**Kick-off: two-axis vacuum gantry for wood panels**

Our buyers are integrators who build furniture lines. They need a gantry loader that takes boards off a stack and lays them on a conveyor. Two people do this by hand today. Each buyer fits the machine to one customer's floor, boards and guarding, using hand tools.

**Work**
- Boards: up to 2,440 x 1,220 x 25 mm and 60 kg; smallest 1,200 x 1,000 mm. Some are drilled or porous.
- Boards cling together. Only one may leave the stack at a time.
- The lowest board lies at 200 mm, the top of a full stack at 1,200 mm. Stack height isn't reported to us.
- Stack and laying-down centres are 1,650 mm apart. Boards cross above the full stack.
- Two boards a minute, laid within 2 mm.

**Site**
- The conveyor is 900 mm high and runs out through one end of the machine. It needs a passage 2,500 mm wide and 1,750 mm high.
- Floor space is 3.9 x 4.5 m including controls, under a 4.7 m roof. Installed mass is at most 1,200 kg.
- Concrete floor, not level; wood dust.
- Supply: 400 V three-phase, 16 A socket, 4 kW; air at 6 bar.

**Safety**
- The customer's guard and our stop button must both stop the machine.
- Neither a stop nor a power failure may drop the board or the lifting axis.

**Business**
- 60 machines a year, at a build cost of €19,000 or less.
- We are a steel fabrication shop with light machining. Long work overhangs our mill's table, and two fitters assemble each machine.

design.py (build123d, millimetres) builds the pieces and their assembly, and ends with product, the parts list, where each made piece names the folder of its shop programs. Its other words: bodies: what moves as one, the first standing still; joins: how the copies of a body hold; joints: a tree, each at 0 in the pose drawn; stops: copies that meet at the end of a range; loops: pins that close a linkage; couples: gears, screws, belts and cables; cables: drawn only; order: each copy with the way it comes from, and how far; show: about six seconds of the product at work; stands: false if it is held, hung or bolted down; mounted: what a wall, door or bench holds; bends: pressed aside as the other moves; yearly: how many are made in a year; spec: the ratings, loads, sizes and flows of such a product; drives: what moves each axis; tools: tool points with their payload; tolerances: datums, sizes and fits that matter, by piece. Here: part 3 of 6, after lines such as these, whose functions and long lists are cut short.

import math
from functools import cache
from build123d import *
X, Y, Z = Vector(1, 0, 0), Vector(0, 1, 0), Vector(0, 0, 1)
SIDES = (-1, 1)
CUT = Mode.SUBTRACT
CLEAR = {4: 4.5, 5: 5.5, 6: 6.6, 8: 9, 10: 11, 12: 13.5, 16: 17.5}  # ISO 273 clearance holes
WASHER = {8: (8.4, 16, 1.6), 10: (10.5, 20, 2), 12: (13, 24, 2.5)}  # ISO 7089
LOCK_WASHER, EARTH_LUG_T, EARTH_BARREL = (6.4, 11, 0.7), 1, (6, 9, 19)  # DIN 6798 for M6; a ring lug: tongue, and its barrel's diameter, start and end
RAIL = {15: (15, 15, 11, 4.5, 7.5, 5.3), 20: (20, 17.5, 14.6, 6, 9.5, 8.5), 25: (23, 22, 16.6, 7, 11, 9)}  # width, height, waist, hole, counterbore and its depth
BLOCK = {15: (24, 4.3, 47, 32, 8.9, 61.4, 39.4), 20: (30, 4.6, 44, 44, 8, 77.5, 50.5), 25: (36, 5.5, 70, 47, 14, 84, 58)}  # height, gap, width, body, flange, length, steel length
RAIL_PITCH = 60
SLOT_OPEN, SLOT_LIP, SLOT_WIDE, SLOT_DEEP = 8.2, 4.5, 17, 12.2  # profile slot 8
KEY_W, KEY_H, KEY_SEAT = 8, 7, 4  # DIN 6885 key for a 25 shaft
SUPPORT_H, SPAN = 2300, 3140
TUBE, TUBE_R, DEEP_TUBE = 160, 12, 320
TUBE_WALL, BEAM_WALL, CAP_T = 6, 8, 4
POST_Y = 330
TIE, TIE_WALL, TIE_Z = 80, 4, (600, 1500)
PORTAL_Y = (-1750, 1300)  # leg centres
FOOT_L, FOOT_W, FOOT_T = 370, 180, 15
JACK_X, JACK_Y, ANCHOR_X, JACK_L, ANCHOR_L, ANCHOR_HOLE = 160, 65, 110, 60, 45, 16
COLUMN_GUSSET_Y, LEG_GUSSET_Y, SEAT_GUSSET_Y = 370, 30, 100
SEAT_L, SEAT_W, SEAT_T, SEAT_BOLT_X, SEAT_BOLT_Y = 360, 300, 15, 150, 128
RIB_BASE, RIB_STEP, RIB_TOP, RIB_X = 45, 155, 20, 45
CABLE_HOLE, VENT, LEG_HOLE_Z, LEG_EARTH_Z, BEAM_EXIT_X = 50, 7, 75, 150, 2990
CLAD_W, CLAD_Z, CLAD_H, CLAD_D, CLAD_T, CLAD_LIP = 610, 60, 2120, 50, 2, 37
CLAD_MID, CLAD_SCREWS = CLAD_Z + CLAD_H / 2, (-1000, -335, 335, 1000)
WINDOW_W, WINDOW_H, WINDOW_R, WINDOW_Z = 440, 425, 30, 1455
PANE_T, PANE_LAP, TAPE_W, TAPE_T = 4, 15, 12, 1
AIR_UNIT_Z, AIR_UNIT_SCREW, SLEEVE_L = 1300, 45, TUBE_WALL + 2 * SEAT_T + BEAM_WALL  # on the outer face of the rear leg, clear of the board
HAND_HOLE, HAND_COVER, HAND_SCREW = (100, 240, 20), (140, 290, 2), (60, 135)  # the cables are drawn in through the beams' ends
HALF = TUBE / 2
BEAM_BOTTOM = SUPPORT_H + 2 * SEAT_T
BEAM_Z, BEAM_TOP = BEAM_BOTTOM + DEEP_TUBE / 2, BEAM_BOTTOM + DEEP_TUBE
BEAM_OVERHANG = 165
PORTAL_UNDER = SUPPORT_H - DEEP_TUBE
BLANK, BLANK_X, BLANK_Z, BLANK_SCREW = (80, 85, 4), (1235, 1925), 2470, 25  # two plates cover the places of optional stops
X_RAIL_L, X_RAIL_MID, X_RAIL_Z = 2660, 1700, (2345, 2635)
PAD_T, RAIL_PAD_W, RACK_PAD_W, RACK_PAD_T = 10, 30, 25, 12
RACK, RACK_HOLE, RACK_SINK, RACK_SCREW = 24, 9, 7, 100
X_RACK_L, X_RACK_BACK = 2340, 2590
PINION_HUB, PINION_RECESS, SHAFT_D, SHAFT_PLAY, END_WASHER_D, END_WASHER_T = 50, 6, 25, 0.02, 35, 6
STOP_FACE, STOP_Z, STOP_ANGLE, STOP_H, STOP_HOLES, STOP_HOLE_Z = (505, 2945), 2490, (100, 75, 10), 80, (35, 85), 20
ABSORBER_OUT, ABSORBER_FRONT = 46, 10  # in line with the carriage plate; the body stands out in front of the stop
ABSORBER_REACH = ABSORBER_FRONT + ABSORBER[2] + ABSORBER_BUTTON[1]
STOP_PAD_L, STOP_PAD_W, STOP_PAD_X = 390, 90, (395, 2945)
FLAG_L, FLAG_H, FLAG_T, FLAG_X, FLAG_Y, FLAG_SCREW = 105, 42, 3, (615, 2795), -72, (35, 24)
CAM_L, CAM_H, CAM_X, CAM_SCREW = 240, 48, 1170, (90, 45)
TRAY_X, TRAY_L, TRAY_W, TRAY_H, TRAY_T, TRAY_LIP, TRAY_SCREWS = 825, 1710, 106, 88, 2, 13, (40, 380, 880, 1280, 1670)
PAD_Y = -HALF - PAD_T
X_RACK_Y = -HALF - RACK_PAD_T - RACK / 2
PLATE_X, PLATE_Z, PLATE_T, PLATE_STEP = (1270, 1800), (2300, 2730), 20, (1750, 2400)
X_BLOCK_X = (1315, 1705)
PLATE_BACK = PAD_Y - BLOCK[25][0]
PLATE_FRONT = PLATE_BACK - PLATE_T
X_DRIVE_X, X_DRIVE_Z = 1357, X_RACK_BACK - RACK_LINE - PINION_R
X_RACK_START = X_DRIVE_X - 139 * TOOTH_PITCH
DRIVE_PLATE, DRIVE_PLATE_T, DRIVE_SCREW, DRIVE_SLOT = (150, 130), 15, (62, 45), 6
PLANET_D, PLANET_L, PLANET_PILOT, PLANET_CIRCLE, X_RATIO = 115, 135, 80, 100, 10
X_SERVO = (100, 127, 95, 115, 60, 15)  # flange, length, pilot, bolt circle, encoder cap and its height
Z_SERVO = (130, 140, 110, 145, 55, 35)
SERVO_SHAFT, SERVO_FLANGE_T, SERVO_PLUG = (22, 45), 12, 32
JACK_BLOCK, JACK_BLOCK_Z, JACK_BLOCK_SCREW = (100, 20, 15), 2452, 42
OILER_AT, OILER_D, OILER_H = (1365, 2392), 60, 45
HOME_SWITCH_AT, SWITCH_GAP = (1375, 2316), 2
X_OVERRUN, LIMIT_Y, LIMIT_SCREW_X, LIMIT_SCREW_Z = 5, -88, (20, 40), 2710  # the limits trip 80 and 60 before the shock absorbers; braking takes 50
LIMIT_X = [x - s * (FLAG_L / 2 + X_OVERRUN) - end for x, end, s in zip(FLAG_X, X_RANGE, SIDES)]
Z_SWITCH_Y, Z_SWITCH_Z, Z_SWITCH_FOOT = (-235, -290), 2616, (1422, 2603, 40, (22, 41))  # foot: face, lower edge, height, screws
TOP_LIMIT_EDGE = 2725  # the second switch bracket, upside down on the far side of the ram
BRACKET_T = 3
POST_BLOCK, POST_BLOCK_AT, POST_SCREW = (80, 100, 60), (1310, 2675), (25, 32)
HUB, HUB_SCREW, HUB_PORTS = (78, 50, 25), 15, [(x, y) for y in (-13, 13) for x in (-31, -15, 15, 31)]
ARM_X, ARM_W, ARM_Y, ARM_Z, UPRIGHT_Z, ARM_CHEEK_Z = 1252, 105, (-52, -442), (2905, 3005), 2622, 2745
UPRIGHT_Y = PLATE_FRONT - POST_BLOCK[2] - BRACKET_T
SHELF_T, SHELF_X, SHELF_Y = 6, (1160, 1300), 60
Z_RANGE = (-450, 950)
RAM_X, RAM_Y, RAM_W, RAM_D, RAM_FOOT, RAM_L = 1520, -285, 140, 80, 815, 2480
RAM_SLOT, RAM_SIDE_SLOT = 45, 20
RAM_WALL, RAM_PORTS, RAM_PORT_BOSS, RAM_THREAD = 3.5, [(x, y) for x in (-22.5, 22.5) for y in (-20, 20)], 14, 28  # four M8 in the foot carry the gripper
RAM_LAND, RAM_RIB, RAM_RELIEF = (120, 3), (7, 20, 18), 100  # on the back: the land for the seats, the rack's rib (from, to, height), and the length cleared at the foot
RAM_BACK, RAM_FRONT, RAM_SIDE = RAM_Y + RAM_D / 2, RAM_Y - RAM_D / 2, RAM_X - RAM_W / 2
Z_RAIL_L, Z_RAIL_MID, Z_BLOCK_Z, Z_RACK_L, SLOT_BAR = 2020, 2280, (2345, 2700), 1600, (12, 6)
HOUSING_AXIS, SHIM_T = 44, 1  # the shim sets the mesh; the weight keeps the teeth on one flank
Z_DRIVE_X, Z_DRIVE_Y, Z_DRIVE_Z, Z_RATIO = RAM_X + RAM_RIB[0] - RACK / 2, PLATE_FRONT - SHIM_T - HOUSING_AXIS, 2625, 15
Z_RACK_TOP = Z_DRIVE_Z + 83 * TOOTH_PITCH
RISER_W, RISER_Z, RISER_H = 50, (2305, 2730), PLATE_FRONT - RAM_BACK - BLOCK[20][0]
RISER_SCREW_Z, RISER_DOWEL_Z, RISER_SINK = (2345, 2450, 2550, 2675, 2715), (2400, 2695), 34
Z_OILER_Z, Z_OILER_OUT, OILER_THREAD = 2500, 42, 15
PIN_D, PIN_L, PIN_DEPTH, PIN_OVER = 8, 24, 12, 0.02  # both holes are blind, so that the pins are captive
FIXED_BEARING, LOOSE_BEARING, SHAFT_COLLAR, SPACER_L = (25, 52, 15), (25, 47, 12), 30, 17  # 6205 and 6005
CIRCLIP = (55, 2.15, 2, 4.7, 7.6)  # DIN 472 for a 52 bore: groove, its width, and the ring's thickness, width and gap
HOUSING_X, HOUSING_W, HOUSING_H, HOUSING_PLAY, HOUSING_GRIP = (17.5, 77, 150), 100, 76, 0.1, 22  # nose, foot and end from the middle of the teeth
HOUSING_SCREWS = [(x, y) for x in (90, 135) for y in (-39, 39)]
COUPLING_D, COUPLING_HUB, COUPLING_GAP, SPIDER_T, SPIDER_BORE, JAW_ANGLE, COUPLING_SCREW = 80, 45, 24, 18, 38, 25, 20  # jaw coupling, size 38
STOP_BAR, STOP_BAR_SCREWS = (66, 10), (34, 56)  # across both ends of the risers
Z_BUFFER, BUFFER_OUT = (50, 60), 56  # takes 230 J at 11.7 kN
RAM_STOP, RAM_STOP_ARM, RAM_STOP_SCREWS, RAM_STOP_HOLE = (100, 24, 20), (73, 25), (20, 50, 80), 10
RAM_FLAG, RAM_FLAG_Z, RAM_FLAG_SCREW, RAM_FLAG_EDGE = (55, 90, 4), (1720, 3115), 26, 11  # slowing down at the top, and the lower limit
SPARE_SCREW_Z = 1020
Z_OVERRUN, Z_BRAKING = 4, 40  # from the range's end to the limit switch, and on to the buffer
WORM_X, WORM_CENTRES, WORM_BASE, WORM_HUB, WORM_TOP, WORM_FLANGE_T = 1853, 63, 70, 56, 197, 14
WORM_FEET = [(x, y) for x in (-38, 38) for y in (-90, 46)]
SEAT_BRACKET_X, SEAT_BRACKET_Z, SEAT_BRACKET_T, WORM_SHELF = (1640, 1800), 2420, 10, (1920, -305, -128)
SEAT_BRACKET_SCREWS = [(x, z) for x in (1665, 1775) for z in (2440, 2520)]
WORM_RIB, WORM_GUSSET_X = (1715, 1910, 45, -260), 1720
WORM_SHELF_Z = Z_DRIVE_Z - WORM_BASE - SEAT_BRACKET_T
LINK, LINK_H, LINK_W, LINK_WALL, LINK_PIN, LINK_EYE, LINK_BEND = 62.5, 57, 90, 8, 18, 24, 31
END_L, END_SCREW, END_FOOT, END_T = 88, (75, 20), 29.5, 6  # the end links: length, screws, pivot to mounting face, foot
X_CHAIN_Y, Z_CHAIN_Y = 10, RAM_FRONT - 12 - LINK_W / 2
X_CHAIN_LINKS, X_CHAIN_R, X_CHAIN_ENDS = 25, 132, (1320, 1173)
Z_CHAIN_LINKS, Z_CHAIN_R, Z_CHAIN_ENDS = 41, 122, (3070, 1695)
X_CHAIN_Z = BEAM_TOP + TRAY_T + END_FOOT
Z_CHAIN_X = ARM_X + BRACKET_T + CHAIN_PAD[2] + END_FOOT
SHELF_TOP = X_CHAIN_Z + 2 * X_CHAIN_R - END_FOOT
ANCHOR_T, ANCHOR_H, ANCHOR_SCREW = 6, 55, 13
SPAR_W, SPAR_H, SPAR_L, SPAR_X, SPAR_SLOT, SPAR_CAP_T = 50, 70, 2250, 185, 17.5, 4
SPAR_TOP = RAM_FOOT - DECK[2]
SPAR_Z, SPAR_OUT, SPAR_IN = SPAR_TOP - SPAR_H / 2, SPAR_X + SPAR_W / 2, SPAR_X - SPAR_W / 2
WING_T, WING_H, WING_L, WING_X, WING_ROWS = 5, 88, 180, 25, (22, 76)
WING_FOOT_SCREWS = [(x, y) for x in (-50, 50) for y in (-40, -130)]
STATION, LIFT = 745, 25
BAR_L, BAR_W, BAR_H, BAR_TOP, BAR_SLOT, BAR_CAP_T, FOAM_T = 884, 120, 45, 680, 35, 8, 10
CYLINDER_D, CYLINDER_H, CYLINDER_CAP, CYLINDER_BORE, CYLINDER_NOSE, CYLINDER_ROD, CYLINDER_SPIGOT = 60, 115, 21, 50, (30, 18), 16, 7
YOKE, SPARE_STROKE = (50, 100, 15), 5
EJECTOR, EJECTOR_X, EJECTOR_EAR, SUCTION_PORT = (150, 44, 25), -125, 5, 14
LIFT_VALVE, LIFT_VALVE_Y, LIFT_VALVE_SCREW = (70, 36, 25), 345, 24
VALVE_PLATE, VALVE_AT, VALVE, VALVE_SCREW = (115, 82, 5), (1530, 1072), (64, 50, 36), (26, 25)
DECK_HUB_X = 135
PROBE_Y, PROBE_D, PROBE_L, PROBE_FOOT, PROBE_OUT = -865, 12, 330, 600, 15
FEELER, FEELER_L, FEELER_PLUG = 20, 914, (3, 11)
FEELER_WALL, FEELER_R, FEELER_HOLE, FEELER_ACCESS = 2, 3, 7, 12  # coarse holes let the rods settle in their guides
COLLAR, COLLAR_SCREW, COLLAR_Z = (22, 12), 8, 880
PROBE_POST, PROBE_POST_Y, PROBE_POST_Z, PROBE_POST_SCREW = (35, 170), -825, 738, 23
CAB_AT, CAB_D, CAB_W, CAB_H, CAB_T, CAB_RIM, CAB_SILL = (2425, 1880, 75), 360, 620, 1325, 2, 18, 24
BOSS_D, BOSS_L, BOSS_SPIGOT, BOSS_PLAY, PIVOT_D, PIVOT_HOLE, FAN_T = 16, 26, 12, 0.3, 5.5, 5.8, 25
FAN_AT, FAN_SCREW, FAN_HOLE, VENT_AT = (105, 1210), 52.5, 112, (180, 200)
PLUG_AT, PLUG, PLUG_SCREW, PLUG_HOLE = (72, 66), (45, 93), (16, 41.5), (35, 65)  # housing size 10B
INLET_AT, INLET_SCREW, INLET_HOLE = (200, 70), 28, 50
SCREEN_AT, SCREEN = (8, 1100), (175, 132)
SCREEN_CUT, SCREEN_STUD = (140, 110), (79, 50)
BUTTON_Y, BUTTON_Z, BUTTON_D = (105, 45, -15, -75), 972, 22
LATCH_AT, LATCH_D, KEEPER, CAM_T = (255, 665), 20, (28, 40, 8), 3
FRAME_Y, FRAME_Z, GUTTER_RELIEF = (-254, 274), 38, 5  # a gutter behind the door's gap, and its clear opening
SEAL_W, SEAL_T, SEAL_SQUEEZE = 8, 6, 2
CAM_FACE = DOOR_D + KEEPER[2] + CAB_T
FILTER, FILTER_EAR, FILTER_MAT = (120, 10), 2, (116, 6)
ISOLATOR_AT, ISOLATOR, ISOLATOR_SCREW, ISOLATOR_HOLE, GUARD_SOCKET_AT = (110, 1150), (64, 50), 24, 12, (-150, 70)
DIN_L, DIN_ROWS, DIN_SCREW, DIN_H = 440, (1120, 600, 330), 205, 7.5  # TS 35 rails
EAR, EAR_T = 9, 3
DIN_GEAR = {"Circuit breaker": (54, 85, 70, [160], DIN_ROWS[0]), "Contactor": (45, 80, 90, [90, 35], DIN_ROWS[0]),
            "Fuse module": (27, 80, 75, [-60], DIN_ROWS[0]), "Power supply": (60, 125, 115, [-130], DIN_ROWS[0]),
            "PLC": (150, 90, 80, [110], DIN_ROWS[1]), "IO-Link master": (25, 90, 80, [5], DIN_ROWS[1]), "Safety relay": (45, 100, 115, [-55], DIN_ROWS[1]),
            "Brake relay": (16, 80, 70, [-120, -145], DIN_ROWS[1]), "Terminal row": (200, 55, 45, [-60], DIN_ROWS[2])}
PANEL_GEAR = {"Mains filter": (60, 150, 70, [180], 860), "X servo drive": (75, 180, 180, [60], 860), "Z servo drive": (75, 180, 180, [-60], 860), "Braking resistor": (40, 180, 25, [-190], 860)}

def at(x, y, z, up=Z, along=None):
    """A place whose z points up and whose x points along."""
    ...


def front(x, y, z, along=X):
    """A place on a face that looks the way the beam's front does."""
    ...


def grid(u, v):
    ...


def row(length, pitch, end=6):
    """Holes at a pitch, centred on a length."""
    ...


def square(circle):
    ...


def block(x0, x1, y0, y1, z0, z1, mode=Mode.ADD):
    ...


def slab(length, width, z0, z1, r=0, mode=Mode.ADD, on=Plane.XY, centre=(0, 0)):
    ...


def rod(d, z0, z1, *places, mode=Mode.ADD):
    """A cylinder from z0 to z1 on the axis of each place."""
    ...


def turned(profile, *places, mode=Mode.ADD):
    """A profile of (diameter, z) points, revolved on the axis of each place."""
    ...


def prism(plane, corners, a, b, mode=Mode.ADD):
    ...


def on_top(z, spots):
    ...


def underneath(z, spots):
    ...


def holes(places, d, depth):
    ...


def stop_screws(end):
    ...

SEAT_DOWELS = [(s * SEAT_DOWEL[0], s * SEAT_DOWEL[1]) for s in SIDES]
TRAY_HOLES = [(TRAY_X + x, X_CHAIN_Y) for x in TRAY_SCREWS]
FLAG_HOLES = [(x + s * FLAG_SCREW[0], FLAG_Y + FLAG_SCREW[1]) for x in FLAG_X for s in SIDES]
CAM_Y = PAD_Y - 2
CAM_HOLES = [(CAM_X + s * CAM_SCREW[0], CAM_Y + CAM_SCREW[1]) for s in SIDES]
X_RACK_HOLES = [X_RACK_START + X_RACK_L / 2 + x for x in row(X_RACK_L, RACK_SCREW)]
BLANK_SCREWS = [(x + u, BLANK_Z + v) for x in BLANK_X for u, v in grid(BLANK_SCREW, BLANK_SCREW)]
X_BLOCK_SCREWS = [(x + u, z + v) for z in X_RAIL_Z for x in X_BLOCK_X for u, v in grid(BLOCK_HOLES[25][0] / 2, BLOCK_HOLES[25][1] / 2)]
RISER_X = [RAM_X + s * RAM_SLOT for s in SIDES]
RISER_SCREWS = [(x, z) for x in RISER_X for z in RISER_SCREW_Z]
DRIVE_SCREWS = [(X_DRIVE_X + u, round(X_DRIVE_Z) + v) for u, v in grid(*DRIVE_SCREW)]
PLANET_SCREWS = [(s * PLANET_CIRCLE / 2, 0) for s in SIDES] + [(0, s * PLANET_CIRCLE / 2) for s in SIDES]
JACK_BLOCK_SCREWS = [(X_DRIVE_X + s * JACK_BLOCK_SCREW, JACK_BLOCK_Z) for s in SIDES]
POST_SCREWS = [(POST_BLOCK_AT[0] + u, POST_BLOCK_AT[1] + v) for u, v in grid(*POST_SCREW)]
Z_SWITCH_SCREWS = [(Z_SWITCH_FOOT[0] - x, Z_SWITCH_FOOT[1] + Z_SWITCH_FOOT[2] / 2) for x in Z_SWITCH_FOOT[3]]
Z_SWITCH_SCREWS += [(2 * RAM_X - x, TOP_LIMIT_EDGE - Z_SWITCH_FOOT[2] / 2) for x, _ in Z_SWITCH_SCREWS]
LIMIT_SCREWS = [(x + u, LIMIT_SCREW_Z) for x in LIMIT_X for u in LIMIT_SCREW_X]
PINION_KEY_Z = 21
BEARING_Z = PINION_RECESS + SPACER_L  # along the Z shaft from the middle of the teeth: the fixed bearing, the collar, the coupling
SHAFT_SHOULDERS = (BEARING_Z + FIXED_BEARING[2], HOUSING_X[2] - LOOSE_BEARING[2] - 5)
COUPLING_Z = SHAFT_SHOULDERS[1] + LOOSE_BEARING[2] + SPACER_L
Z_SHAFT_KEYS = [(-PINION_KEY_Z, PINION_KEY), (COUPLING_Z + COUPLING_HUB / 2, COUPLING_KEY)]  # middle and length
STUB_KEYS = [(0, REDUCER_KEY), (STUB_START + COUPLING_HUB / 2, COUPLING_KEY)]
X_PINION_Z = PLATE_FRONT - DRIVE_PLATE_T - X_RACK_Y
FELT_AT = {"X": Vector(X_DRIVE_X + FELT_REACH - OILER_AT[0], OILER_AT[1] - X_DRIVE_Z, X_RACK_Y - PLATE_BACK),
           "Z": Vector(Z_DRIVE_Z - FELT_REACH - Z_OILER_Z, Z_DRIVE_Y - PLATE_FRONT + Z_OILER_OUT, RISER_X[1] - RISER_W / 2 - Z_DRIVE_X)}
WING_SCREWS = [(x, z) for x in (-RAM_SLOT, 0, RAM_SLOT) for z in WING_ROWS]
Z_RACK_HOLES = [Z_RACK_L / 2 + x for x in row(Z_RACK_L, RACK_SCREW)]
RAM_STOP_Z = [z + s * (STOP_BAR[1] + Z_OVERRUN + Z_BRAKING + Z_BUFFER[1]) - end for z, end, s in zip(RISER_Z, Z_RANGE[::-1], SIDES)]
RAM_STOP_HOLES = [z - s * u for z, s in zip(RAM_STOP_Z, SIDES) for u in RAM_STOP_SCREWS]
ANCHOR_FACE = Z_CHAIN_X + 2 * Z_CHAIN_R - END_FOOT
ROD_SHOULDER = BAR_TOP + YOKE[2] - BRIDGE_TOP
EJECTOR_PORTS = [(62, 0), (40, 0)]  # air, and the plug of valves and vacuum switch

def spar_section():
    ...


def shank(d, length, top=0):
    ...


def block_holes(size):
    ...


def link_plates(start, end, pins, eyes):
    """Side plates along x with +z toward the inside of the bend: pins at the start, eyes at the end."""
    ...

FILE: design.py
def make_chain_end(way):
    """An end link with its foot: way -1 starts the chain and has its foot outside the bend; +1 ends it, has it inside, and pivots freely."""
    inner = LINK_W / 2 - LINK_WALL - 0.1
    with BuildPart() as end:
        if way < 0:
            link_plates(-END_L, 0, False, True)
        for s in SIDES if way > 0 else ():
            pivot = at(0, 0, 0, Y * s)
            prism(Plane.XZ, [(-12, -12, 11), (END_L, -12), (END_L, END_FOOT), (45, END_FOOT), (30, 12), (-12, 12, 11)], *sorted((-s * (inner - 5), -s * inner)))
            rod(LINK_PIN, inner, LINK_W / 2 + 0.1, pivot)
            rod(8, LINK_W / 2 - LINK_WALL / 2, LINK_W, pivot, mode=CUT)
        half = inner if way > 0 else LINK_W / 2
        block(way * 45, way * END_L, -half, half, way * (END_FOOT - END_T), way * END_FOOT)
        block(way * (END_L - 5), way * END_L, -half, half, way * 6.5, way * 12)  # the cables are tied to this bar
        holes(end_screws(way), CLEAR[6], END_T)
    return end.part


def end_screws(way):
    return [at(way * END_SCREW[0], s * END_SCREW[1], way * (END_FOOT - END_T), Z * -way) for s in SIDES]


def make_pivot_cap():
    with BuildPart() as cap:
        turned([(0, 1.5), (17, 1.5), (20, 0), (8, 0), (8, -3.5), (0, -3.5)])
    return cap.part


def make_spar_cap():
    core = spar_section().face().inner_wires().sort_by(SortBy.LENGTH)[-1]
    with BuildPart() as cap:
        slab(SPAR_W, SPAR_H, 0, SPAR_CAP_T, 3)
        extrude(Face(core), 8, dir=-Z)
    return cap.part


def make_cylinder_barrel():
    with BuildPart() as barrel:
        turned([(CYLINDER_BORE, CYLINDER_CAP), (CYLINDER_D - 4, CYLINDER_CAP), (CYLINDER_D - 4, CYLINDER_H - CYLINDER_CAP), (CYLINDER_BORE, CYLINDER_H - CYLINDER_CAP)])
    return barrel.part


def make_cylinder_cap(nose):
    z0, z1 = (0, CYLINDER_CAP) if nose else (CYLINDER_H - CYLINDER_CAP, CYLINDER_H)
    with BuildPart() as cap:
        turned([(0, z0), (CYLINDER_D, z0), (CYLINDER_D, z1 - 1.5), (CYLINDER_D - 3, z1), (0, z1)])
        rod(CYLINDER_BORE, z0 - CYLINDER_SPIGOT * (not nose), z1 + CYLINDER_SPIGOT * nose)
        rod(13, 0, CYLINDER_D / 2 + 12, at(0, 0, (z0 + z1) / 2, Y))  # push-in fitting
        if nose:
            rod(CYLINDER_NOSE[0], -CYLINDER_NOSE[1], 0)
            rod(CYLINDER_ROD + 0.1, -CYLINDER_NOSE[1], CYLINDER_H, mode=CUT)
    return cap.part


def make_cylinder_rod():
    low, high, d = CYLINDER_CAP + CYLINDER_SPIGOT + SPARE_STROKE, CYLINDER_H - CYLINDER_CAP - CYLINDER_SPIGOT - LIFT, CYLINDER_BORE - 0.1
    with BuildPart() as piston:
        turned([(0, high), (d, high), (d, low), (CYLINDER_ROD, low), (CYLINDER_ROD, ROD_SHOULDER), *shank(12, YOKE[2] - 0.5 - ROD_SHOULDER, ROD_SHOULDER)])
    return piston.part


def make_ejector():
    length, width, h = EJECTOR
    with BuildPart() as ejector:
        slab(length, width, 0, h, 4)
        slab(24, 2 * BAR_SLOT + 16, 0, EJECTOR_EAR, 4)
        rod(13, 0, 10, *on_top(h, EJECTOR_PORTS))
        holes([at(0, s * BAR_SLOT, EJECTOR_EAR) for s in SIDES], CLEAR[6], EJECTOR_EAR)
        rod(SUCTION_PORT, 0, h - 6, mode=CUT)
        rod(10, -length / 2, 0, at(0, 0, h / 2, X), mode=CUT)  # the nozzles' passage, out to the silencer
        turned([(17.6, 0), (23.2, 0), (23.2, 1.5), (17.6, 1.5)], mode=CUT)
    return ejector.part


def make_o_ring():
    with BuildPart() as ring:
        Torus(10, 1)
    return ring.part


def make_lift_valve():
    length, width, h = LIFT_VALVE
    with BuildPart() as valve:
        slab(length, width, 0, h, 2)
        block(length / 2, length / 2 + 45, -14, 14, 1, h)  # coil
        # Supply and through port, and the cylinder's ports on either side; the lower pair is plugged
        rod(13, 0, 14, *[at(0, s * 9, h) for s in SIDES], *[at(s * 11, -width / 2, h / 2, -Y) for s in SIDES], *[at(s * 11, width / 2, h / 2, Y) for s in SIDES])
        holes([at(s * LIFT_VALVE_SCREW, 0, h) for s in SIDES], CLEAR[6], h)
    return valve.part


def make_supply_valve():
    w, h, t = VALVE
    with BuildPart() as valve:
        slab(w, h, 0, t, 3)
        slab(30, 24, t, t + 12, 3)  # pressure switch
        rod(18, 0, 25, at(-15, h / 2, t / 2, Y))
        rod(10, 0, 12, at(w / 2, 12, 15, X))  # M8 plug
        rod(14, 0, 20, *[at(s * 16, -h / 2, t / 2, -Y) for s in SIDES])
        holes([at(s * VALVE_SCREW[0], 0, t) for s in SIDES], CLEAR[4], t)
    return valve.part


def make_collar():
    d, h = COLLAR
    with BuildPart() as collar:
        turned([(PROBE_D, -h / 2), (d, -h / 2), (d, h / 2), (PROBE_D, h / 2)])
        rod(6, 0, d, at(0, 0, 0, X), mode=CUT)
    return collar.part


def make_feeler_plug():
    (head, deep), inside = FEELER_PLUG, FEELER - 2 * FEELER_WALL
    with BuildPart() as plug:
        slab(FEELER, FEELER, 0, head, FEELER_R)
        slab(inside, inside, -deep, 0, FEELER_R - FEELER_WALL)
        slab(inside - 4, inside - 4, -deep, 0, mode=CUT)
    return plug.part


def make_eye_bolt():
    with BuildPart() as eye:
        turned([(0, 8), (18, 8), (25, 3), (25, 0), *shank(10, 17)])
        with Locations(at(0, 0, 22.5, Y)):
            Torus(17.5, 5)
    return eye.part


LAMP_TIERS = {"Lamp base": (0, 118), "Green lamp": (118, 162), "Red lamp": (162, 200), "Amber lamp": (200, 245)}


def make_lamp(tier):
    z0, z1 = LAMP_TIERS[tier]
    with BuildPart() as lamp:
        turned([(0, z0), (72, z0), (72, z0 + 12), (56, z1 - 5), (44, z1), (0, z1)] if tier == "Amber lamp" else [(0, z0), (56, z0), (56, z1), (0, z1)])
        if not z0:
            rod(16, -22, 0)
    return lamp.part


def make_button(mushroom=False):
    with BuildPart() as button:
        head = [(0, 36), (26, 35), (40, 28), (40, 20), (22, 18), (22, 11)] if mushroom else [(0, 13), (22, 13), (22, 11)]
        turned([*head, (29, 11), (29, 0), (BUTTON_D, 0), (BUTTON_D, -16), (19, -16), (19, -55), (0, -55)])
    return button.part


def make_legend():
    with BuildPart() as legend:
        slab(30, 48, 0, 1, 2, centre=(0, 9))
        rod(BUTTON_D + 0.5, 0, 1, mode=CUT)
    return legend.part


def make_screen(glass):
    with BuildPart() as screen:
        if not glass:
            slab(*SCREEN, 0, 6, 4)
            slab(SCREEN_CUT[0] - 1, SCREEN_CUT[1] - 1, -34, 0, 2)
            rod(4, -10, 0, *on_top(0, grid(*SCREEN_STUD)))
        slab(SCREEN[0] - 50, SCREEN[1] - 52, 4, 6, mode=Mode.ADD if glass else CUT)
    return screen.part


def make_latch():
    with BuildPart() as latch:
        slab(24, 115, 0, 8, 11)
        rod(LATCH_D, 0.2 - CAM_FACE, 0)
        rod(12.1, -CAM_FACE, 8, mode=CUT)
    return latch.part


def make_latch_handle():
    with BuildPart() as handle:
        rod(12, -CAM_FACE, 8.1)
        slab(14, 50, 8.1, 14, 6, centre=(0, -18))
        slab(2, 8, 10, 14, mode=CUT)  # keyhole
        slab(8, 8, 0.2 - CAM_FACE - CAM_T, -CAM_FACE, 1)
        holes([at(0, 0, -CAM_FACE - CAM_T, -Z)], 5, 12)
    return handle.part


def make_latch_tongue():
    with BuildPart() as tongue:
        slab(18, 56, -CAM_FACE - CAM_T, -CAM_FACE, 8, centre=(0, -19))
        chamfer(tongue.edges().group_by(Axis.Z)[-1], 1.5)  # ramps onto the keeper
        slab(8, 8, -CAM_FACE - CAM_T, -CAM_FACE, 1, CUT)
    return tongue.part


def make_fan():
    with BuildPart() as fan:
        slab(120, 120, 0, FAN_T, 6)
        rod(FAN_HOLE + 2, 0, FAN_T, mode=CUT)
        rod(50, 2, FAN_T)
        for k in range(4):  # struts
            rod(3, 0, 59, Rot(0, 0, 45 + 90 * k) * at(0, 0, FAN_T - 2, X))
        for k in range(5):  # blades
            with Locations(Rot(0, 0, 72 * k) * Pos(36, 0, 11) * Rot(30, 0, 0)):
                Box(32, 32, 1.5)
        holes(on_top(FAN_T, grid(FAN_SCREW, FAN_SCREW)), CLEAR[4], FAN_T)
    return fan.part


def make_fan_guard():
    with BuildPart() as guard:
        for d in (22, 40, 58, 76, 94, 112):
            turned([(d - 2, 0), (d + 2, 0), (d + 2, 2), (d - 2, 2)])
        for angle in (45, 135):
            with Locations(Pos(0, 0, 1) * Rot(0, 0, angle)):
                Box(FAN_SCREW * 8 ** 0.5, 3, 2)
        rod(9, -2, 0, *on_top(2, grid(FAN_SCREW, FAN_SCREW)))
        holes(on_top(2, grid(FAN_SCREW, FAN_SCREW)), CLEAR[4], 2)
    return guard.part


def make_filter_grille():
    (w, h), (d, t) = FILTER, FILTER_MAT
    with BuildPart() as grille:
        slab(w, w, 0, FILTER_EAR, 6)
        rod(w, 0, h)
        rod(d, 0, t, mode=CUT)
        for y in row(d, 12, 10):  # louvres
            slab(2 * math.sqrt((d / 2 - 3) ** 2 - (abs(y) + 4) ** 2), 8, t, h, mode=CUT, centre=(0, y))
        holes(on_top(FILTER_EAR, grid(FAN_SCREW, FAN_SCREW)), CLEAR[4], FILTER_EAR)
    return grille.part


def make_filter_mat():
    with BuildPart() as mat:
        rod(FILTER_MAT[0], 0, FILTER_MAT[1])
    return mat.part


def make_door_seal():
    w, h = FRAME_Y[1] - FRAME_Y[0] + CAB_T, CAB_H - 2 * FRAME_Z + CAB_T
    with BuildPart() as seal:
        slab(w + SEAL_W, h + SEAL_W, 0, SEAL_T)
        slab(w - SEAL_W, h - SEAL_W, 0, SEAL_T, mode=CUT)
    return seal.part


def make_main_switch():
    w, depth = ISOLATOR
    with BuildPart() as switch:
        slab(w - 6, w - 6, 0, depth, 4)
        holes(underneath(0, grid(ISOLATOR_SCREW, ISOLATOR_SCREW)), 4, 10)
        slab(6.2, 6.2, 0, 15, mode=CUT)
    return switch.part


def make_switch_handle():
    with BuildPart() as handle:
        slab(ISOLATOR[0], ISOLATOR[0], 0, 4, 4)
        rod(54, 4, 16)
        slab(14, 54, 16, 34, 6)
        rod(8, -7, 7, *[at(0, y, 26, X) for y in (-14, 0, 14)], mode=CUT)
        slab(6, 6, -CAB_T - 12, 0)
        holes(on_top(4, grid(ISOLATOR_SCREW, ISOLATOR_SCREW)), CLEAR[4], 4)
    return handle.part


def make_guard_socket():
    with BuildPart() as socket:
        turned([(0, 2), (12, 2), (12, 10), (16, 10), (16, 4), (29, 4), (29, 0), (BUTTON_D, 0), (BUTTON_D, -16), (16, -16), (16, -25), (0, -25)])
    return socket.part


def make_plug_base():
    with BuildPart() as base:
        slab(*PLUG, 0, 4, 4)
        slab(PLUG[0] - 8, PLUG[1] - 24, 4, 24, 5)
        slab(PLUG_HOLE[0] - 4, PLUG_HOLE[1] - 4, -12, 0, 3)
        holes(on_top(4, grid(*PLUG_SCREW)), CLEAR[4], 4)
    return base.part


def make_plug_hood():
    w, h = PLUG
    with BuildPart() as hood:
        prism(Plane.YZ, [(-h / 2, 24), (h / 2 - 10, 24), (h / 2 - 10, 78, 18), (-h / 2, 78, 4)], 1 - w / 2, w / 2 - 1)
    return hood.part


def make_inlet():
    with BuildPart() as inlet:
        slab(2 * INLET_SCREW + 14, 2 * INLET_SCREW + 14, 0, 4, 5)
        turned([(0, -25), (INLET_HOLE - 2, -25), (INLET_HOLE - 2, 4), (56, 4), (56, 45), (50, 45), (50, 10), (0, 10)])
        rod(5, 10, 40, *[Rot(0, 0, 72 * k) * Pos(13, 0, 0) for k in range(5)])
        holes(on_top(4, grid(INLET_SCREW, INLET_SCREW)), CLEAR[4], 4)
    return inlet.part


def make_earth_lug():
    d, start, end = EARTH_BARREL
    with BuildPart() as lug:
        rod(LOCK_WASHER[1], 0, EARTH_LUG_T)
        block(0, end, -d / 2, d / 2, 0, EARTH_LUG_T)
        rod(d, start, end, at(0, 0, d / 2 + 0.2, X))
        rod(LOCK_WASHER[0], 0, EARTH_LUG_T, mode=CUT)
    return lug.part


def make_din_rail():
    half = [(12.5, 1), (12.5, DIN_H), (17.5, DIN_H), (17.5, DIN_H - 1), (13.5, DIN_H - 1), (13.5, 0)]
    with BuildPart() as rail:
        prism(Plane.YZ, half + [(-y, z) for y, z in half[::-1]], -DIN_L / 2, DIN_L / 2)
        holes([at(s * DIN_SCREW, 0, 1) for s in SIDES], CLEAR[5], 1)
    return rail.part


def make_din_gear(name):
    """A unit that clips on a TS 35 rail."""
    w, h, depth = DIN_GEAR[name][:3]
    with BuildPart() as gear:
        slab(w, h, 4, depth - 12)
        slab(w, min(45, h - 20), depth - 12, depth)
        slab(w, 35, DIN_H - 1, DIN_H, mode=CUT)
        slab(w, 33.8, 4, DIN_H, mode=CUT)
        for s in SIDES:  # frees the sprung catches
            slab(w, 1.5, 4, 22, mode=CUT, centre=(0, s * 16.75 + s * 3))
            slab(w, 1.5, DIN_H, 22, mode=CUT, centre=(0, s * 16.75))
    return gear.part


def make_panel_gear(name):
    w, h, depth = PANEL_GEAR[name][:3]
    with BuildPart() as gear:
        slab(w, h + 4 * EAR, 0, EAR_T, 3)
        slab(w, h, EAR_T, depth, 2)
        holes([at(0, s * (h / 2 + EAR), EAR_T) for s in SIDES], CLEAR[5], EAR_T)
    return gear.part


# ======== Cable chains: where the links lie ========

def solved(miss, a, b):
    """Where miss is zero, by secants."""
    before, now = miss(a), miss(b)
    while abs(now) > 1e-7:
        a, before, b = b, now, b - now * (b - a) / (now - before)
        now = miss(b)
    return b

class Chain:
    """A straight run from the start, half a turn, and a straight run back."""

    def __init__(self, name, base, mover, start, ahead, inward, r, count, end, follows):
        self.name, self.base, self.mover, self.start, self.ahead, self.inward = name, base, mover, Vector(start), ahead, inward
        self.r, self.count, self.end, self.follows = r, count, end, follows
        self.pivots, self.angles = self.lay(0)

    def lay(self, travel):
        def track(s, run):
            t = min(max(s - run, 0) / self.r, math.pi)
            return min(s, run) + self.r * math.sin(t) - max(s - run - math.pi * self.r, 0), self.r * (1 - math.cos(t))

        def pivots(run):
            s, points = 0, [(0, 0)]
            for _ in range(self.count):
                s = solved(lambda u: math.dist(track(u, run), points[-1]) - LINK, s + LINK + 1, s + LINK)
                points.append(track(s, run))
            return points

        points = pivots(solved(lambda run: pivots(run)[-1][0] - self.end - self.follows * travel, 4 * LINK, 8 * LINK))
        return points, [round(math.degrees(math.atan2(abs(b[1] - a[1]), b[0] - a[0])), 5) for a, b in zip(points, points[1:])]

    def point(self, k):
        return self.start + self.ahead * self.pivots[k][0] + self.inward * self.pivots[k][1]

    def place(self, k):
        """Link k, counted from 0; the end link is the one after the last."""
        turn = math.radians(self.angles[k] if k < self.count else 180)
        return at(*self.point(k), self.inward * math.cos(turn) - self.ahead * math.sin(turn), self.ahead * math.cos(turn) + self.inward * math.sin(turn))

    def body(self, k):
        return self.base if k < 0 else f"{self.name} link {k + 1}" if k < self.count else self.mover

    def bends(self, angles):
        return [b - a for a, b in zip([0] + angles, angles)]

    def joints(self):
        return [{"name": f"{self.name} pivot {k + 1}", "type": "hinge", "on": self.body(k - 1), "moves": self.body(k), "at": self.point(k), "axis": self.ahead.cross(self.inward),
                 "range": [-0.5 - bend, LINK_BEND - bend], "limp": True} for k, bend in enumerate(self.bends(self.angles))]

    def loop(self):
        return {"between": [self.body(self.count - 1), self.mover], "at": self.point(self.count), "axis": Y}

    def pose(self, travel):
        pairs = enumerate(zip(self.bends(self.lay(travel)[1]), self.bends(self.angles)))
        return {f"{self.name} pivot {k + 1}": round(now - drawn, 3) for k, (now, drawn) in pairs if k not in (0, self.count - 2)}

    def lane(self, y):
        """A cable's way through the links, y beside their middle."""
        return [[self.body(k), (self.point(k) + self.point(k + 1)) / 2 + Y * y, (self.point(k + 1) - self.point(k)).normalized()] for k in range(self.count)]


X_CHAIN = Chain("x chain", "frame", "carriage", (X_CHAIN_ENDS[0], X_CHAIN_Y, X_CHAIN_Z), -X, Z, X_CHAIN_R, X_CHAIN_LINKS, X_CHAIN_ENDS[0] - X_CHAIN_ENDS[1], -1)
Z_CHAIN = Chain("z chain", "carriage", "ram", (Z_CHAIN_X, Z_CHAIN_Y, Z_CHAIN_ENDS[0]), Z, X, Z_CHAIN_R, Z_CHAIN_LINKS, Z_CHAIN_ENDS[1] - Z_CHAIN_ENDS[0], 1)
CHAINS = {"X": X_CHAIN, "Z": Z_CHAIN}


# ======== Where the copies lie ========

def each(places, *inner):
    """The inner places, on each of the places."""
    return [p * q for p in places for q in inner]


def raised(places, height):
    return each(places, Pos(0, 0, height))


def under_lips(screws, grip):
    """The slot nuts of screws that clamp this thickness; a screw's x lies along its slot."""
    return raised(screws, -grip - SLOT_LIP)


def fronts(spots, y):
    return [front(x, y, z) for x, z in spots]


def backs(spots, y):
    return [at(x, y, z, Y) for x, z in spots]


def standing(x, y, z, way):
    """A gusset whose base runs that way and whose height rises."""
    return at(x, y, z, way.cross(Z), way)


def hanging(x, y, z, way):
    return at(x, y, z, Z.cross(way), way)


def rail_screws(rails, size, length):
    return each(rails, *[at(x, 0, RAIL[size][1] - RAIL[size][5]) for x in row(length, RAIL_PITCH)])


def keys(shafts, z):
    return each(shafts, at(SHAFT_D / 2 - KEY_SEAT, 0, z, X, Z))


def switch_nuts(switch, depth, wall):
    """The nuts on both sides of a wall that begins this far behind a switch's face."""
    return [switch * at(0, 0, depth, -Z), switch * at(0, 0, depth + wall)]


P = {}  # piece: the places of its copies

P["Foot"] = [at(0, -POST_Y, 0), at(0, POST_Y, 0, along=-X), *[at(SPAN, y, 0) for y in PORTAL_Y]]
P["Column post"] = [at(0, s * POST_Y, FOOT_T) for s in SIDES]
P["Post cap"] = [at(0, s * POST_Y, SUPPORT_H - CAP_T) for s in SIDES]
P["Column head"] = [at(0, 0, SUPPORT_H - HALF, along=Y)]
P["Column tie"] = [at(HALF - TUBE_R - TIE / 2, 0, z, along=Y) for z in TIE_Z]
P["Portal leg"] = [at(SPAN, y, FOOT_T) for y in PORTAL_Y]
P["Portal beam"] = [at(SPAN, 0, SUPPORT_H - DEEP_TUBE / 2, along=Y)]
P["Main beam"] = [at(0, 0, BEAM_Z)]
P["Beam cap"], P["Hand-hole cap"] = ([at(SPAN, y + s * (HALF - CAP_T), SUPPORT_H - DEEP_TUBE / 2, Y * s), at(x + s * (BEAM_OVERHANG - CAP_T), 0, BEAM_Z, X * s)] for x, y, s in zip((0, SPAN), PORTAL_Y, SIDES))
P["Hand-hole cover"] = raised(P["Hand-hole cap"], CAP_T)
P["Cover screw"] = each(P["Hand-hole cover"], *on_top(HAND_COVER[2], grid(*HAND_SCREW)))
P["Seat"] = [at(x, 0, z) for z in (SUPPORT_H, SUPPORT_H + SEAT_T) for x in (0, SPAN)]
P["Foot gusset"] = [*[standing(s * HALF, k * COLUMN_GUSSET_Y, FOOT_T, X * s) for k in SIDES for s in SIDES],
                    *[standing(SPAN + s * HALF, y + k * LEG_GUSSET_Y, FOOT_T, X * s) for y in PORTAL_Y for k in SIDES for s in SIDES]]
P["Column gusset"] = [hanging(s * HALF, k * SEAT_GUSSET_Y, SUPPORT_H, X * s) for k in SIDES for s in SIDES]
P["Portal gusset"] = [hanging(SPAN + s * HALF, k * SEAT_GUSSET_Y, SUPPORT_H, X * s) for k in SIDES for s in SIDES]
P["Beam rib"] = [standing(x, s * HALF, BEAM_BOTTOM, Y * s) for x in (-RIB_X, SPAN + RIB_X) for s in SIDES]
P["Jack bolt"] = each(P["Foot"], *on_top(JACK_L, grid(JACK_X, JACK_Y)))
P["Jack nut"] = raised(P["Jack bolt"], FOOT_T - JACK_L)
P["Floor anchor"] = each(P["Foot"], *[at(s * ANCHOR_X, -JACK_Y, 0) for s in SIDES])
P["Seat bolt"] = each(P["Seat"][2:], *on_top(SEAT_T, grid(SEAT_BOLT_X, SEAT_BOLT_Y)))
P["Seat nut"] = each(P["Seat bolt"], at(0, 0, -2 * SEAT_T, -Z))
P["Seat dowel"] = each(P["Seat"][:2], *on_top(0, SEAT_DOWELS))
P["Cladding"] = [at(-HALF - CLAD_D, 0, CLAD_MID, X)]
P["Cladding side"] = each(P["Cladding"], Rot(0, 0, 0), Rot(0, 0, 180))
P["Cladding end"] = [at(-HALF - (CLAD_D + CLAD_T) / 2, 0, CLAD_MID + s * CLAD_H / 2, Z * -s, Y) for s in SIDES]
P["Window tape"] = [at(CLAD_T - HALF - CLAD_D, 0, WINDOW_Z, X)]
P["Window"] = raised(P["Window tape"], TAPE_T)
P["Cladding screw"] = [at(-HALF - CLAD_T, s * POST_Y, CLAD_MID + z, -X) for s in SIDES for z in CLAD_SCREWS]
P["Air unit"] = [at(SPAN, PORTAL_Y[1] + HALF, AIR_UNIT_Z, Y, -X)]
P["Air unit screw"] = each(P["Air unit"], *[at(s * AIR_UNIT_SCREW, 0, 3) for s in SIDES])
P["Tube grommet"] = [at(SPAN, PORTAL_Y[1] + HALF, LEG_HOLE_Z, Y), at(SPAN, PORTAL_Y[1], PORTAL_UNDER + TUBE_WALL)]
P["Seat sleeve"] = raised(P["Seat"][1:2], -TUBE_WALL)
P["Beam grommet"] = [at(BEAM_EXIT_X, X_CHAIN_Y, BEAM_TOP)]

P["Rail pad"] = [front(X_RAIL_MID, -HALF, z) for z in X_RAIL_Z]
P["Rack pad"] = [front(X_RAIL_MID, -HALF, X_RACK_BACK - RACK_HOLE)]
P["Left stop pad"], P["Right stop pad"] = ([front(x, -HALF, STOP_Z)] for x in STOP_PAD_X)
P["X rail"] = raised(P["Rail pad"], PAD_T)
P["X rail screw"] = rail_screws(P["X rail"], 25, X_RAIL_L)
P["X rack"] = [at(X_RACK_START, X_RACK_Y, X_RACK_BACK, -Z)]
P["X rack screw"] = [front(x, X_RACK_Y - RACK / 2 + RACK_SINK, X_RACK_BACK - RACK_HOLE) for x in X_RACK_HOLES]
P["End stop"] = [at(x + s * ABSORBER_REACH, PAD_Y, STOP_Z, Z * -s, X * s) for x, s in zip(STOP_FACE, SIDES)]
P["Shock absorber"] = [at(x + s * (ABSORBER_REACH - ABSORBER_FRONT), PAD_Y - ABSORBER_OUT, STOP_Z, X * -s, Z) for x, s in zip(STOP_FACE, SIDES)]
P["Absorber nut"] = each(P["Shock absorber"], at(0, 0, -ABSORBER_FRONT), at(0, 0, -ABSORBER_FRONT - STOP_ANGLE[2], -Z))
P["Stop washer"] = fronts(stop_screws(0) + stop_screws(1), PAD_Y - STOP_ANGLE[2])
P["Stop screw"] = raised(P["Stop washer"], WASHER[10][2])
P["Limit flag"] = [at(x, FLAG_Y, BEAM_TOP) for x in FLAG_X]
P["Home cam"] = [at(CAM_X, CAM_Y, BEAM_BOTTOM)]
P["Chain tray"] = [at(TRAY_X, X_CHAIN_Y, BEAM_TOP)]
P["Blanking plate"] = [front(x, -HALF, BLANK_Z) for x in BLANK_X]
P["Beam screw"] = on_top(BEAM_TOP + TRAY_T, TRAY_HOLES) + on_top(BEAM_TOP + FLAG_T, FLAG_HOLES) + underneath(BEAM_BOTTOM - FLAG_T, CAM_HOLES) + fronts(BLANK_SCREWS, -HALF - BLANK[2])

P["X block"] = [front(x, PAD_Y, z) for z in X_RAIL_Z for x in X_BLOCK_X]
P["Carriage plate"] = [front(PLATE_X[0], PLATE_BACK, PLATE_Z[0])]
P["X block screw"] = fronts(X_BLOCK_SCREWS, PLATE_FRONT + 9)
P["Riser"] = [front(x, PLATE_FRONT, Z_DRIVE_Z, Z) for x in RISER_X]
P["Riser screw"] = backs(RISER_SCREWS, PLATE_BACK - 9)
P["Riser dowel"], P["Diamond pin"] = ([front(x, PLATE_FRONT + PIN_L / 2, z, Z) for x in RISER_X] for z in RISER_DOWEL_Z)
P["Z block"] = [at(x, RAM_BACK, z, Y, Z) for x in RISER_X for z in Z_BLOCK_Z]
P["Z block screw"] = each(P["Z block"], *on_top(BLOCK[20][0] + RISER_H - RISER_SINK, block_holes(20)))
P["Stop bar"] = [at(RAM_X, PLATE_FRONT, z, Z * s, X * -s) for z, s in zip(RISER_Z, SIDES)]
P["Stop bar screw"] = each(P["Stop bar"], *on_top(STOP_BAR[1], [(s * RAM_SLOT, y) for s in SIDES for y in STOP_BAR_SCREWS]))
P["Drive plate"] = [front(X_DRIVE_X, PLATE_FRONT, X_DRIVE_Z)]
P["Drive washer"] = fronts(DRIVE_SCREWS, PLATE_FRONT - DRIVE_PLATE_T)
P["Drive screw"] = raised(P["Drive washer"], WASHER[8][2])
P["Planetary screw"] = each(P["Drive plate"], *underneath(8.5, PLANET_SCREWS))
P["X reducer"] = raised(P["Drive plate"], DRIVE_PLATE_T)
P["X reducer output"] = P["X reducer input"] = each(P["X reducer"], Rot(0, 0, 90))
P["X servo"], P["X rotor"] = raised(P["X reducer"], PLANET_L), raised(P["X reducer input"], PLANET_L)
P["X servo screw"] = each(P["X servo"], *on_top(SERVO_FLANGE_T, square(X_SERVO[3])))
P["X pinion"] = raised(P["X reducer output"], X_PINION_Z)
P["Z shaft"], P["Z pinion"] = ([at(Z_DRIVE_X, Z_DRIVE_Y, Z_DRIVE_Z, way, -Y)] for way in (X, -X))
P["Z reducer wheel"] = P["Reducer shaft"] = raised(P["Z shaft"], WORM_X - Z_DRIVE_X)
P["Pinion key"] = keys(P["X pinion"], PINION_KEY_Z + 2) + keys(P["Z shaft"], Z_SHAFT_KEYS[0][0])
P["Reducer key"] = keys(P["Reducer shaft"], STUB_KEYS[0][0])
P["Coupling hub"] = each(P["Z shaft"], at(0, 0, COUPLING_Z), at(0, 0, COUPLING_Z + 2 * COUPLING_HUB + COUPLING_GAP, -Z))
P["Coupling key"] = keys(P["Coupling hub"], COUPLING_HUB / 2)
P["Coupling screw"] = raised(P["Coupling key"], KEY_H + COUPLING_SCREW)
P["Coupling spider"] = raised(P["Coupling hub"][:1], COUPLING_HUB + COUPLING_GAP / 2)
P["End washer"] = each(P["X pinion"], at(0, 0, PINION_RECESS - RACK / 2, -Z)) + raised(P["Z pinion"], PINION_HUB) + raised(P["Z reducer wheel"], WORM_HUB)
P["End screw"] = raised(P["End washer"], END_WASHER_T)
P["Fixed bearing inner ring"] = P["Fixed bearing outer ring"] = raised(P["Z shaft"], BEARING_Z)
P["Bearing inner ring"] = P["Bearing outer ring"] = raised(P["Z shaft"], SHAFT_SHOULDERS[1])
P["Shaft spacer"] = each(P["Z shaft"], *[Pos(0, 0, z - SPACER_L) for z in (BEARING_Z, COUPLING_Z)])
P["Circlip"] = raised(P["Z shaft"], BEARING_Z - CIRCLIP[2])
P["Mesh shim"] = [front(Z_DRIVE_X, PLATE_FRONT, Z_DRIVE_Z)]
P["Pinion housing"] = raised(P["Mesh shim"], SHIM_T)
P["Housing screw"] = each(P["Pinion housing"], *on_top(HOUSING_GRIP, HOUSING_SCREWS))
P["Z reducer"] = [at(WORM_X, Z_DRIVE_Y, Z_DRIVE_Z)]
P["Z reducer worm"] = each(P["Z reducer"], Pos(0, -WORM_CENTRES, 0))
P["Z servo"] = P["Z rotor"] = raised(P["Z reducer worm"], WORM_TOP)
P["Z servo screw"] = each(P["Z servo"], *on_top(SERVO_FLANGE_T, square(Z_SERVO[3])))
P["Reducer back"] = [front(SEAT_BRACKET_X[0], PLATE_FRONT, SEAT_BRACKET_Z)]
P["Reducer shelf"] = [at(WORM_X, Z_DRIVE_Y, WORM_SHELF_Z)]
P["Reducer rib"] = [standing(WORM_RIB[0], WORM_RIB[3], WORM_SHELF_Z, X)]
P["Reducer gusset"] = [hanging(WORM_GUSSET_X, PLATE_FRONT - SEAT_BRACKET_T, WORM_SHELF_Z, -Y)]
P["Reducer screw"] = fronts(SEAT_BRACKET_SCREWS, PLATE_FRONT - SEAT_BRACKET_T) + each(P["Reducer shelf"], *underneath(0, WORM_FEET))
P["Jack block"] = [front(X_DRIVE_X, PLATE_FRONT, JACK_BLOCK_Z)]
P["Jack block screw"] = fronts(JACK_BLOCK_SCREWS, PLATE_FRONT - JACK_BLOCK[2])
P["Mesh screw"] = [at(X_DRIVE_X, PLATE_FRONT - JACK_BLOCK[2] / 2, X_DRIVE_Z - DRIVE_PLATE[1] / 2 - 30, -Z)]
P["Lubricator"] = [*fronts([OILER_AT], PLATE_FRONT), at(RISER_X[1] + RISER_W / 2, PLATE_FRONT - Z_OILER_OUT, Z_OILER_Z, X)]
P["X oil pipe"], P["Z oil pipe"] = backs([OILER_AT], PLATE_BACK), [at(RISER_X[1] - RISER_W / 2, PLATE_FRONT - Z_OILER_OUT, Z_OILER_Z, -X, Z)]
P["Felt"] = [P[f"{axis} oil pipe"][0] * Pos(middle) for axis, middle in FELT_AT.items()]
P["Bracket post"] = fronts([POST_BLOCK_AT], PLATE_FRONT)
P["Chain bracket"] = [at(ARM_X, UPRIGHT_Y, UPRIGHT_Z)]
P["Post screw"] = fronts(POST_SCREWS, UPRIGHT_Y)
P["Chain shelf"] = [at(ARM_X, X_CHAIN_Y, SHELF_TOP - SHELF_T)]
P["Arm wall"] = [at(ARM_X + ARM_W - BRACKET_T, ARM_Y[1] + BRACKET_T, SHELF_TOP, X)]
P["Arm floor"] = [at(ARM_X + BRACKET_T, ARM_Y[1] + BRACKET_T, ARM_Z[0])]
P["Chain pad"] = [at(ARM_X + BRACKET_T, Z_CHAIN_Y, Z_CHAIN_ENDS[0] - END_SCREW[0] - 5, X)]
P["Limit bracket"] = [at(x, PLATE_BACK, PLATE_Z[1]) for x in LIMIT_X]
P["Z switch bracket"] = [at(Z_SWITCH_FOOT[0], PLATE_FRONT, Z_SWITCH_FOOT[1]), at(2 * RAM_X - Z_SWITCH_FOOT[0], PLATE_FRONT, TOP_LIMIT_EDGE, -Z, -X)]
P["Switch bracket screw, thread lock"] = backs(LIMIT_SCREWS, PLATE_BACK + BRACKET_T) + fronts(Z_SWITCH_SCREWS, PLATE_FRONT - BRACKET_T)
LIMIT_FACE, Z_SWITCH_FACE, HOME_FACE = BEAM_TOP + FLAG_H + SWITCH_GAP, RAM_SIDE - RAM_FLAG[2] - SWITCH_GAP, CAM_Y - SWITCH_GAP
PROBE_FACE, TOP_LIMIT_Z = PROBE_Y + COLLAR[0] / 2 + SWITCH_GAP, TOP_LIMIT_EDGE + Z_SWITCH_FOOT[1] - Z_SWITCH_Z
P["Proximity switch"] = [*fronts([HOME_SWITCH_AT], HOME_FACE), *[at(x, LIMIT_Y, LIMIT_FACE) for x in LIMIT_X],
                         *[at(Z_SWITCH_FACE, y, Z_SWITCH_Z, -X) for y in Z_SWITCH_Y], at(RAM_X - SPAR_OUT - PROBE_OUT - 3, PROBE_FACE, COLLAR_Z, Y),
                         at(2 * RAM_X - Z_SWITCH_FACE, Z_SWITCH_Y[1], TOP_LIMIT_Z, X)]
Z_SWITCH_WALL = (Z_SWITCH_FACE - Z_SWITCH_FOOT[0], BRACKET_T)
SWITCH_WALLS = [(HOME_FACE - PLATE_BACK, PLATE_T), *[(PLATE_Z[1] - BRACKET_T - LIMIT_FACE, BRACKET_T)] * 2, Z_SWITCH_WALL, Z_SWITCH_WALL, (PROBE_POST_Y - PROBE_FACE, BRACKET_T), Z_SWITCH_WALL]
P["Switch nut"] = [nut for switch, wall in zip(P["Proximity switch"], SWITCH_WALLS) for nut in switch_nuts(switch, *wall)]
P["Sensor box"] = [at(POST_BLOCK_AT[0], PLATE_FRONT - POST_BLOCK[2] / 2, POST_BLOCK_AT[1] + POST_BLOCK[1] / 2)]
P["Signal hub"] = [at(RAM_X + DECK_HUB_X, RAM_Y, RAM_FOOT, along=Y)]
P["Hub screw"] = each(P["Sensor box"] + P["Signal hub"], *[at(0, s * HUB_SCREW, HUB[2]) for s in SIDES])

for axis, chain in CHAINS.items():
    P[f"{axis} chain start"] = [at(*chain.start, chain.inward, chain.ahead)]
    P[f"{axis} chain link"] = [chain.place(k) for k in range(chain.count)]
    P[f"{axis} chain end"] = [chain.place(chain.count)]
    P[f"{axis} pivot cap"] = each(P[f"{axis} chain link"] + P[f"{axis} chain end"], *[at(0, s * (LINK_W / 2 + 0.1), 0, Y * s) for s in SIDES])
P["Tray chain screw"] = each(P["X chain start"], *end_screws(-1))
P["Chain screw"] = each(P["X chain end"], *end_screws(1)) + each(P["Z chain start"], *end_screws(-1)) + each(P["Z chain end"], *end_screws(1))

P["Ram"] = [at(RAM_X, RAM_Y, RAM_FOOT)]
P["Z rail"] = [at(x, RAM_BACK, Z_RAIL_MID, Y, Z) for x in RISER_X]
P["Z rail screw"] = rail_screws(P["Z rail"], 20, Z_RAIL_L)
P["Rail slot bar"] = under_lips(P["Z rail"], 0)
P["Z rack"] = [at(Z_DRIVE_X, RAM_BACK, Z_RACK_TOP, Y, -Z)]
P["Z rack screw"] = each(P["Z rack"], *[at(x, RACK / 2 - RACK_SINK, RACK_HOLE, Y) for x in Z_RACK_HOLES])
STOP_X = RAM_X + RAM_RIB[0] - RAM_STOP[2] / 2
P["Ram stop"] = [at(STOP_X, RAM_BACK, z, X * s, Z * -s) for z, s in zip(RAM_STOP_Z, SIDES)]
P["Ram stop screw"] = [at(STOP_X - RAM_STOP[2] / 2, RAM_BACK + RAM_STOP_HOLE, z, -X) for z in RAM_STOP_HOLES]
P["Z buffer"] = each(P["Ram stop"], at(0, BUFFER_OUT, 0, X))
P["Ram flag"] = [at(RAM_SIDE, RAM_Y - s * RAM_SIDE_SLOT, z, -X, Z) for z, s in zip(RAM_FLAG_Z, SIDES)]
P["Ram flag"] += [at(RAM_SIDE + RAM_W, RAM_Y + RAM_SIDE_SLOT, TOP_LIMIT_Z - Z_RANGE[1] - Z_OVERRUN - RAM_FLAG[1] / 2, X, Z)]  # upper limit
P["Ram flag screw"] = each(P["Ram flag"], *[at(s * RAM_FLAG_SCREW, 0, RAM_FLAG[2]) for s in SIDES])
P["Spare screw"] = [at(RAM_SIDE, RAM_Y + s * RAM_SIDE_SLOT, SPARE_SCREW_Z, -X, Z) for s in SIDES]
ANCHOR_Z = Z_CHAIN_ENDS[1] - END_SCREW[0]
P["Chain anchor"] = [at(ANCHOR_FACE, RAM_FRONT, ANCHOR_Z)]
P["Valve plate"] = fronts([VALVE_AT], RAM_FRONT)
P["Supply valve"] = raised(P["Valve plate"], VALVE_PLATE[2])
P["Valve screw"] = each(P["Supply valve"], *[at(s * VALVE_SCREW[0], 0, VALVE[2]) for s in SIDES])
P["Valve plate screw"] = [front(RISER_X[0], RAM_FRONT - VALVE_PLATE[2], VALVE_AT[1] + s * VALVE_SCREW[1], Z) for s in SIDES]
P["Bracket base"] = [at(RAM_X, RAM_Y + s * RAM_D / 2, RAM_FOOT, along=X * -s) for s in SIDES]
P["Bracket back"] = each(P["Bracket base"], front(0, 0, 0))
P["Bracket rib"] = each(P["Bracket base"], *[standing(s * WING_X, -WING_T, WING_T, -Y) for s in SIDES])
P["Ram screw"] = [*each(P["Bracket base"], *[front(x, -WING_T, z, Z) for x, z in WING_SCREWS]),
                  *[front(RISER_X[0], RAM_FRONT - ANCHOR_T, ANCHOR_Z + s * ANCHOR_SCREW, Z) for s in SIDES]]
P["Ram slot nut"] = under_lips(P["Ram screw"][:-2], WING_T) + under_lips(P["Ram screw"][-2:], ANCHOR_T) + under_lips(P["Ram flag screw"], RAM_FLAG[2]) + under_lips(P["Valve plate screw"], VALVE_PLATE[2]) + under_lips(P["Spare screw"], 0)
P["Foot bracket washer"] = each(P["Bracket base"], *on_top(WING_T, WING_FOOT_SCREWS))
P["Foot bracket screw, thread lock"] = raised(P["Foot bracket washer"], WASHER[8][2])

P["Deck"] = [at(RAM_X, RAM_Y, SPAR_TOP)]
P["Ram foot screw"] = each(P["Deck"], *underneath(0, RAM_PORTS))
P["Spar"] = [front(RAM_X + s * SPAR_X, RAM_Y, SPAR_Z) for s in SIDES]
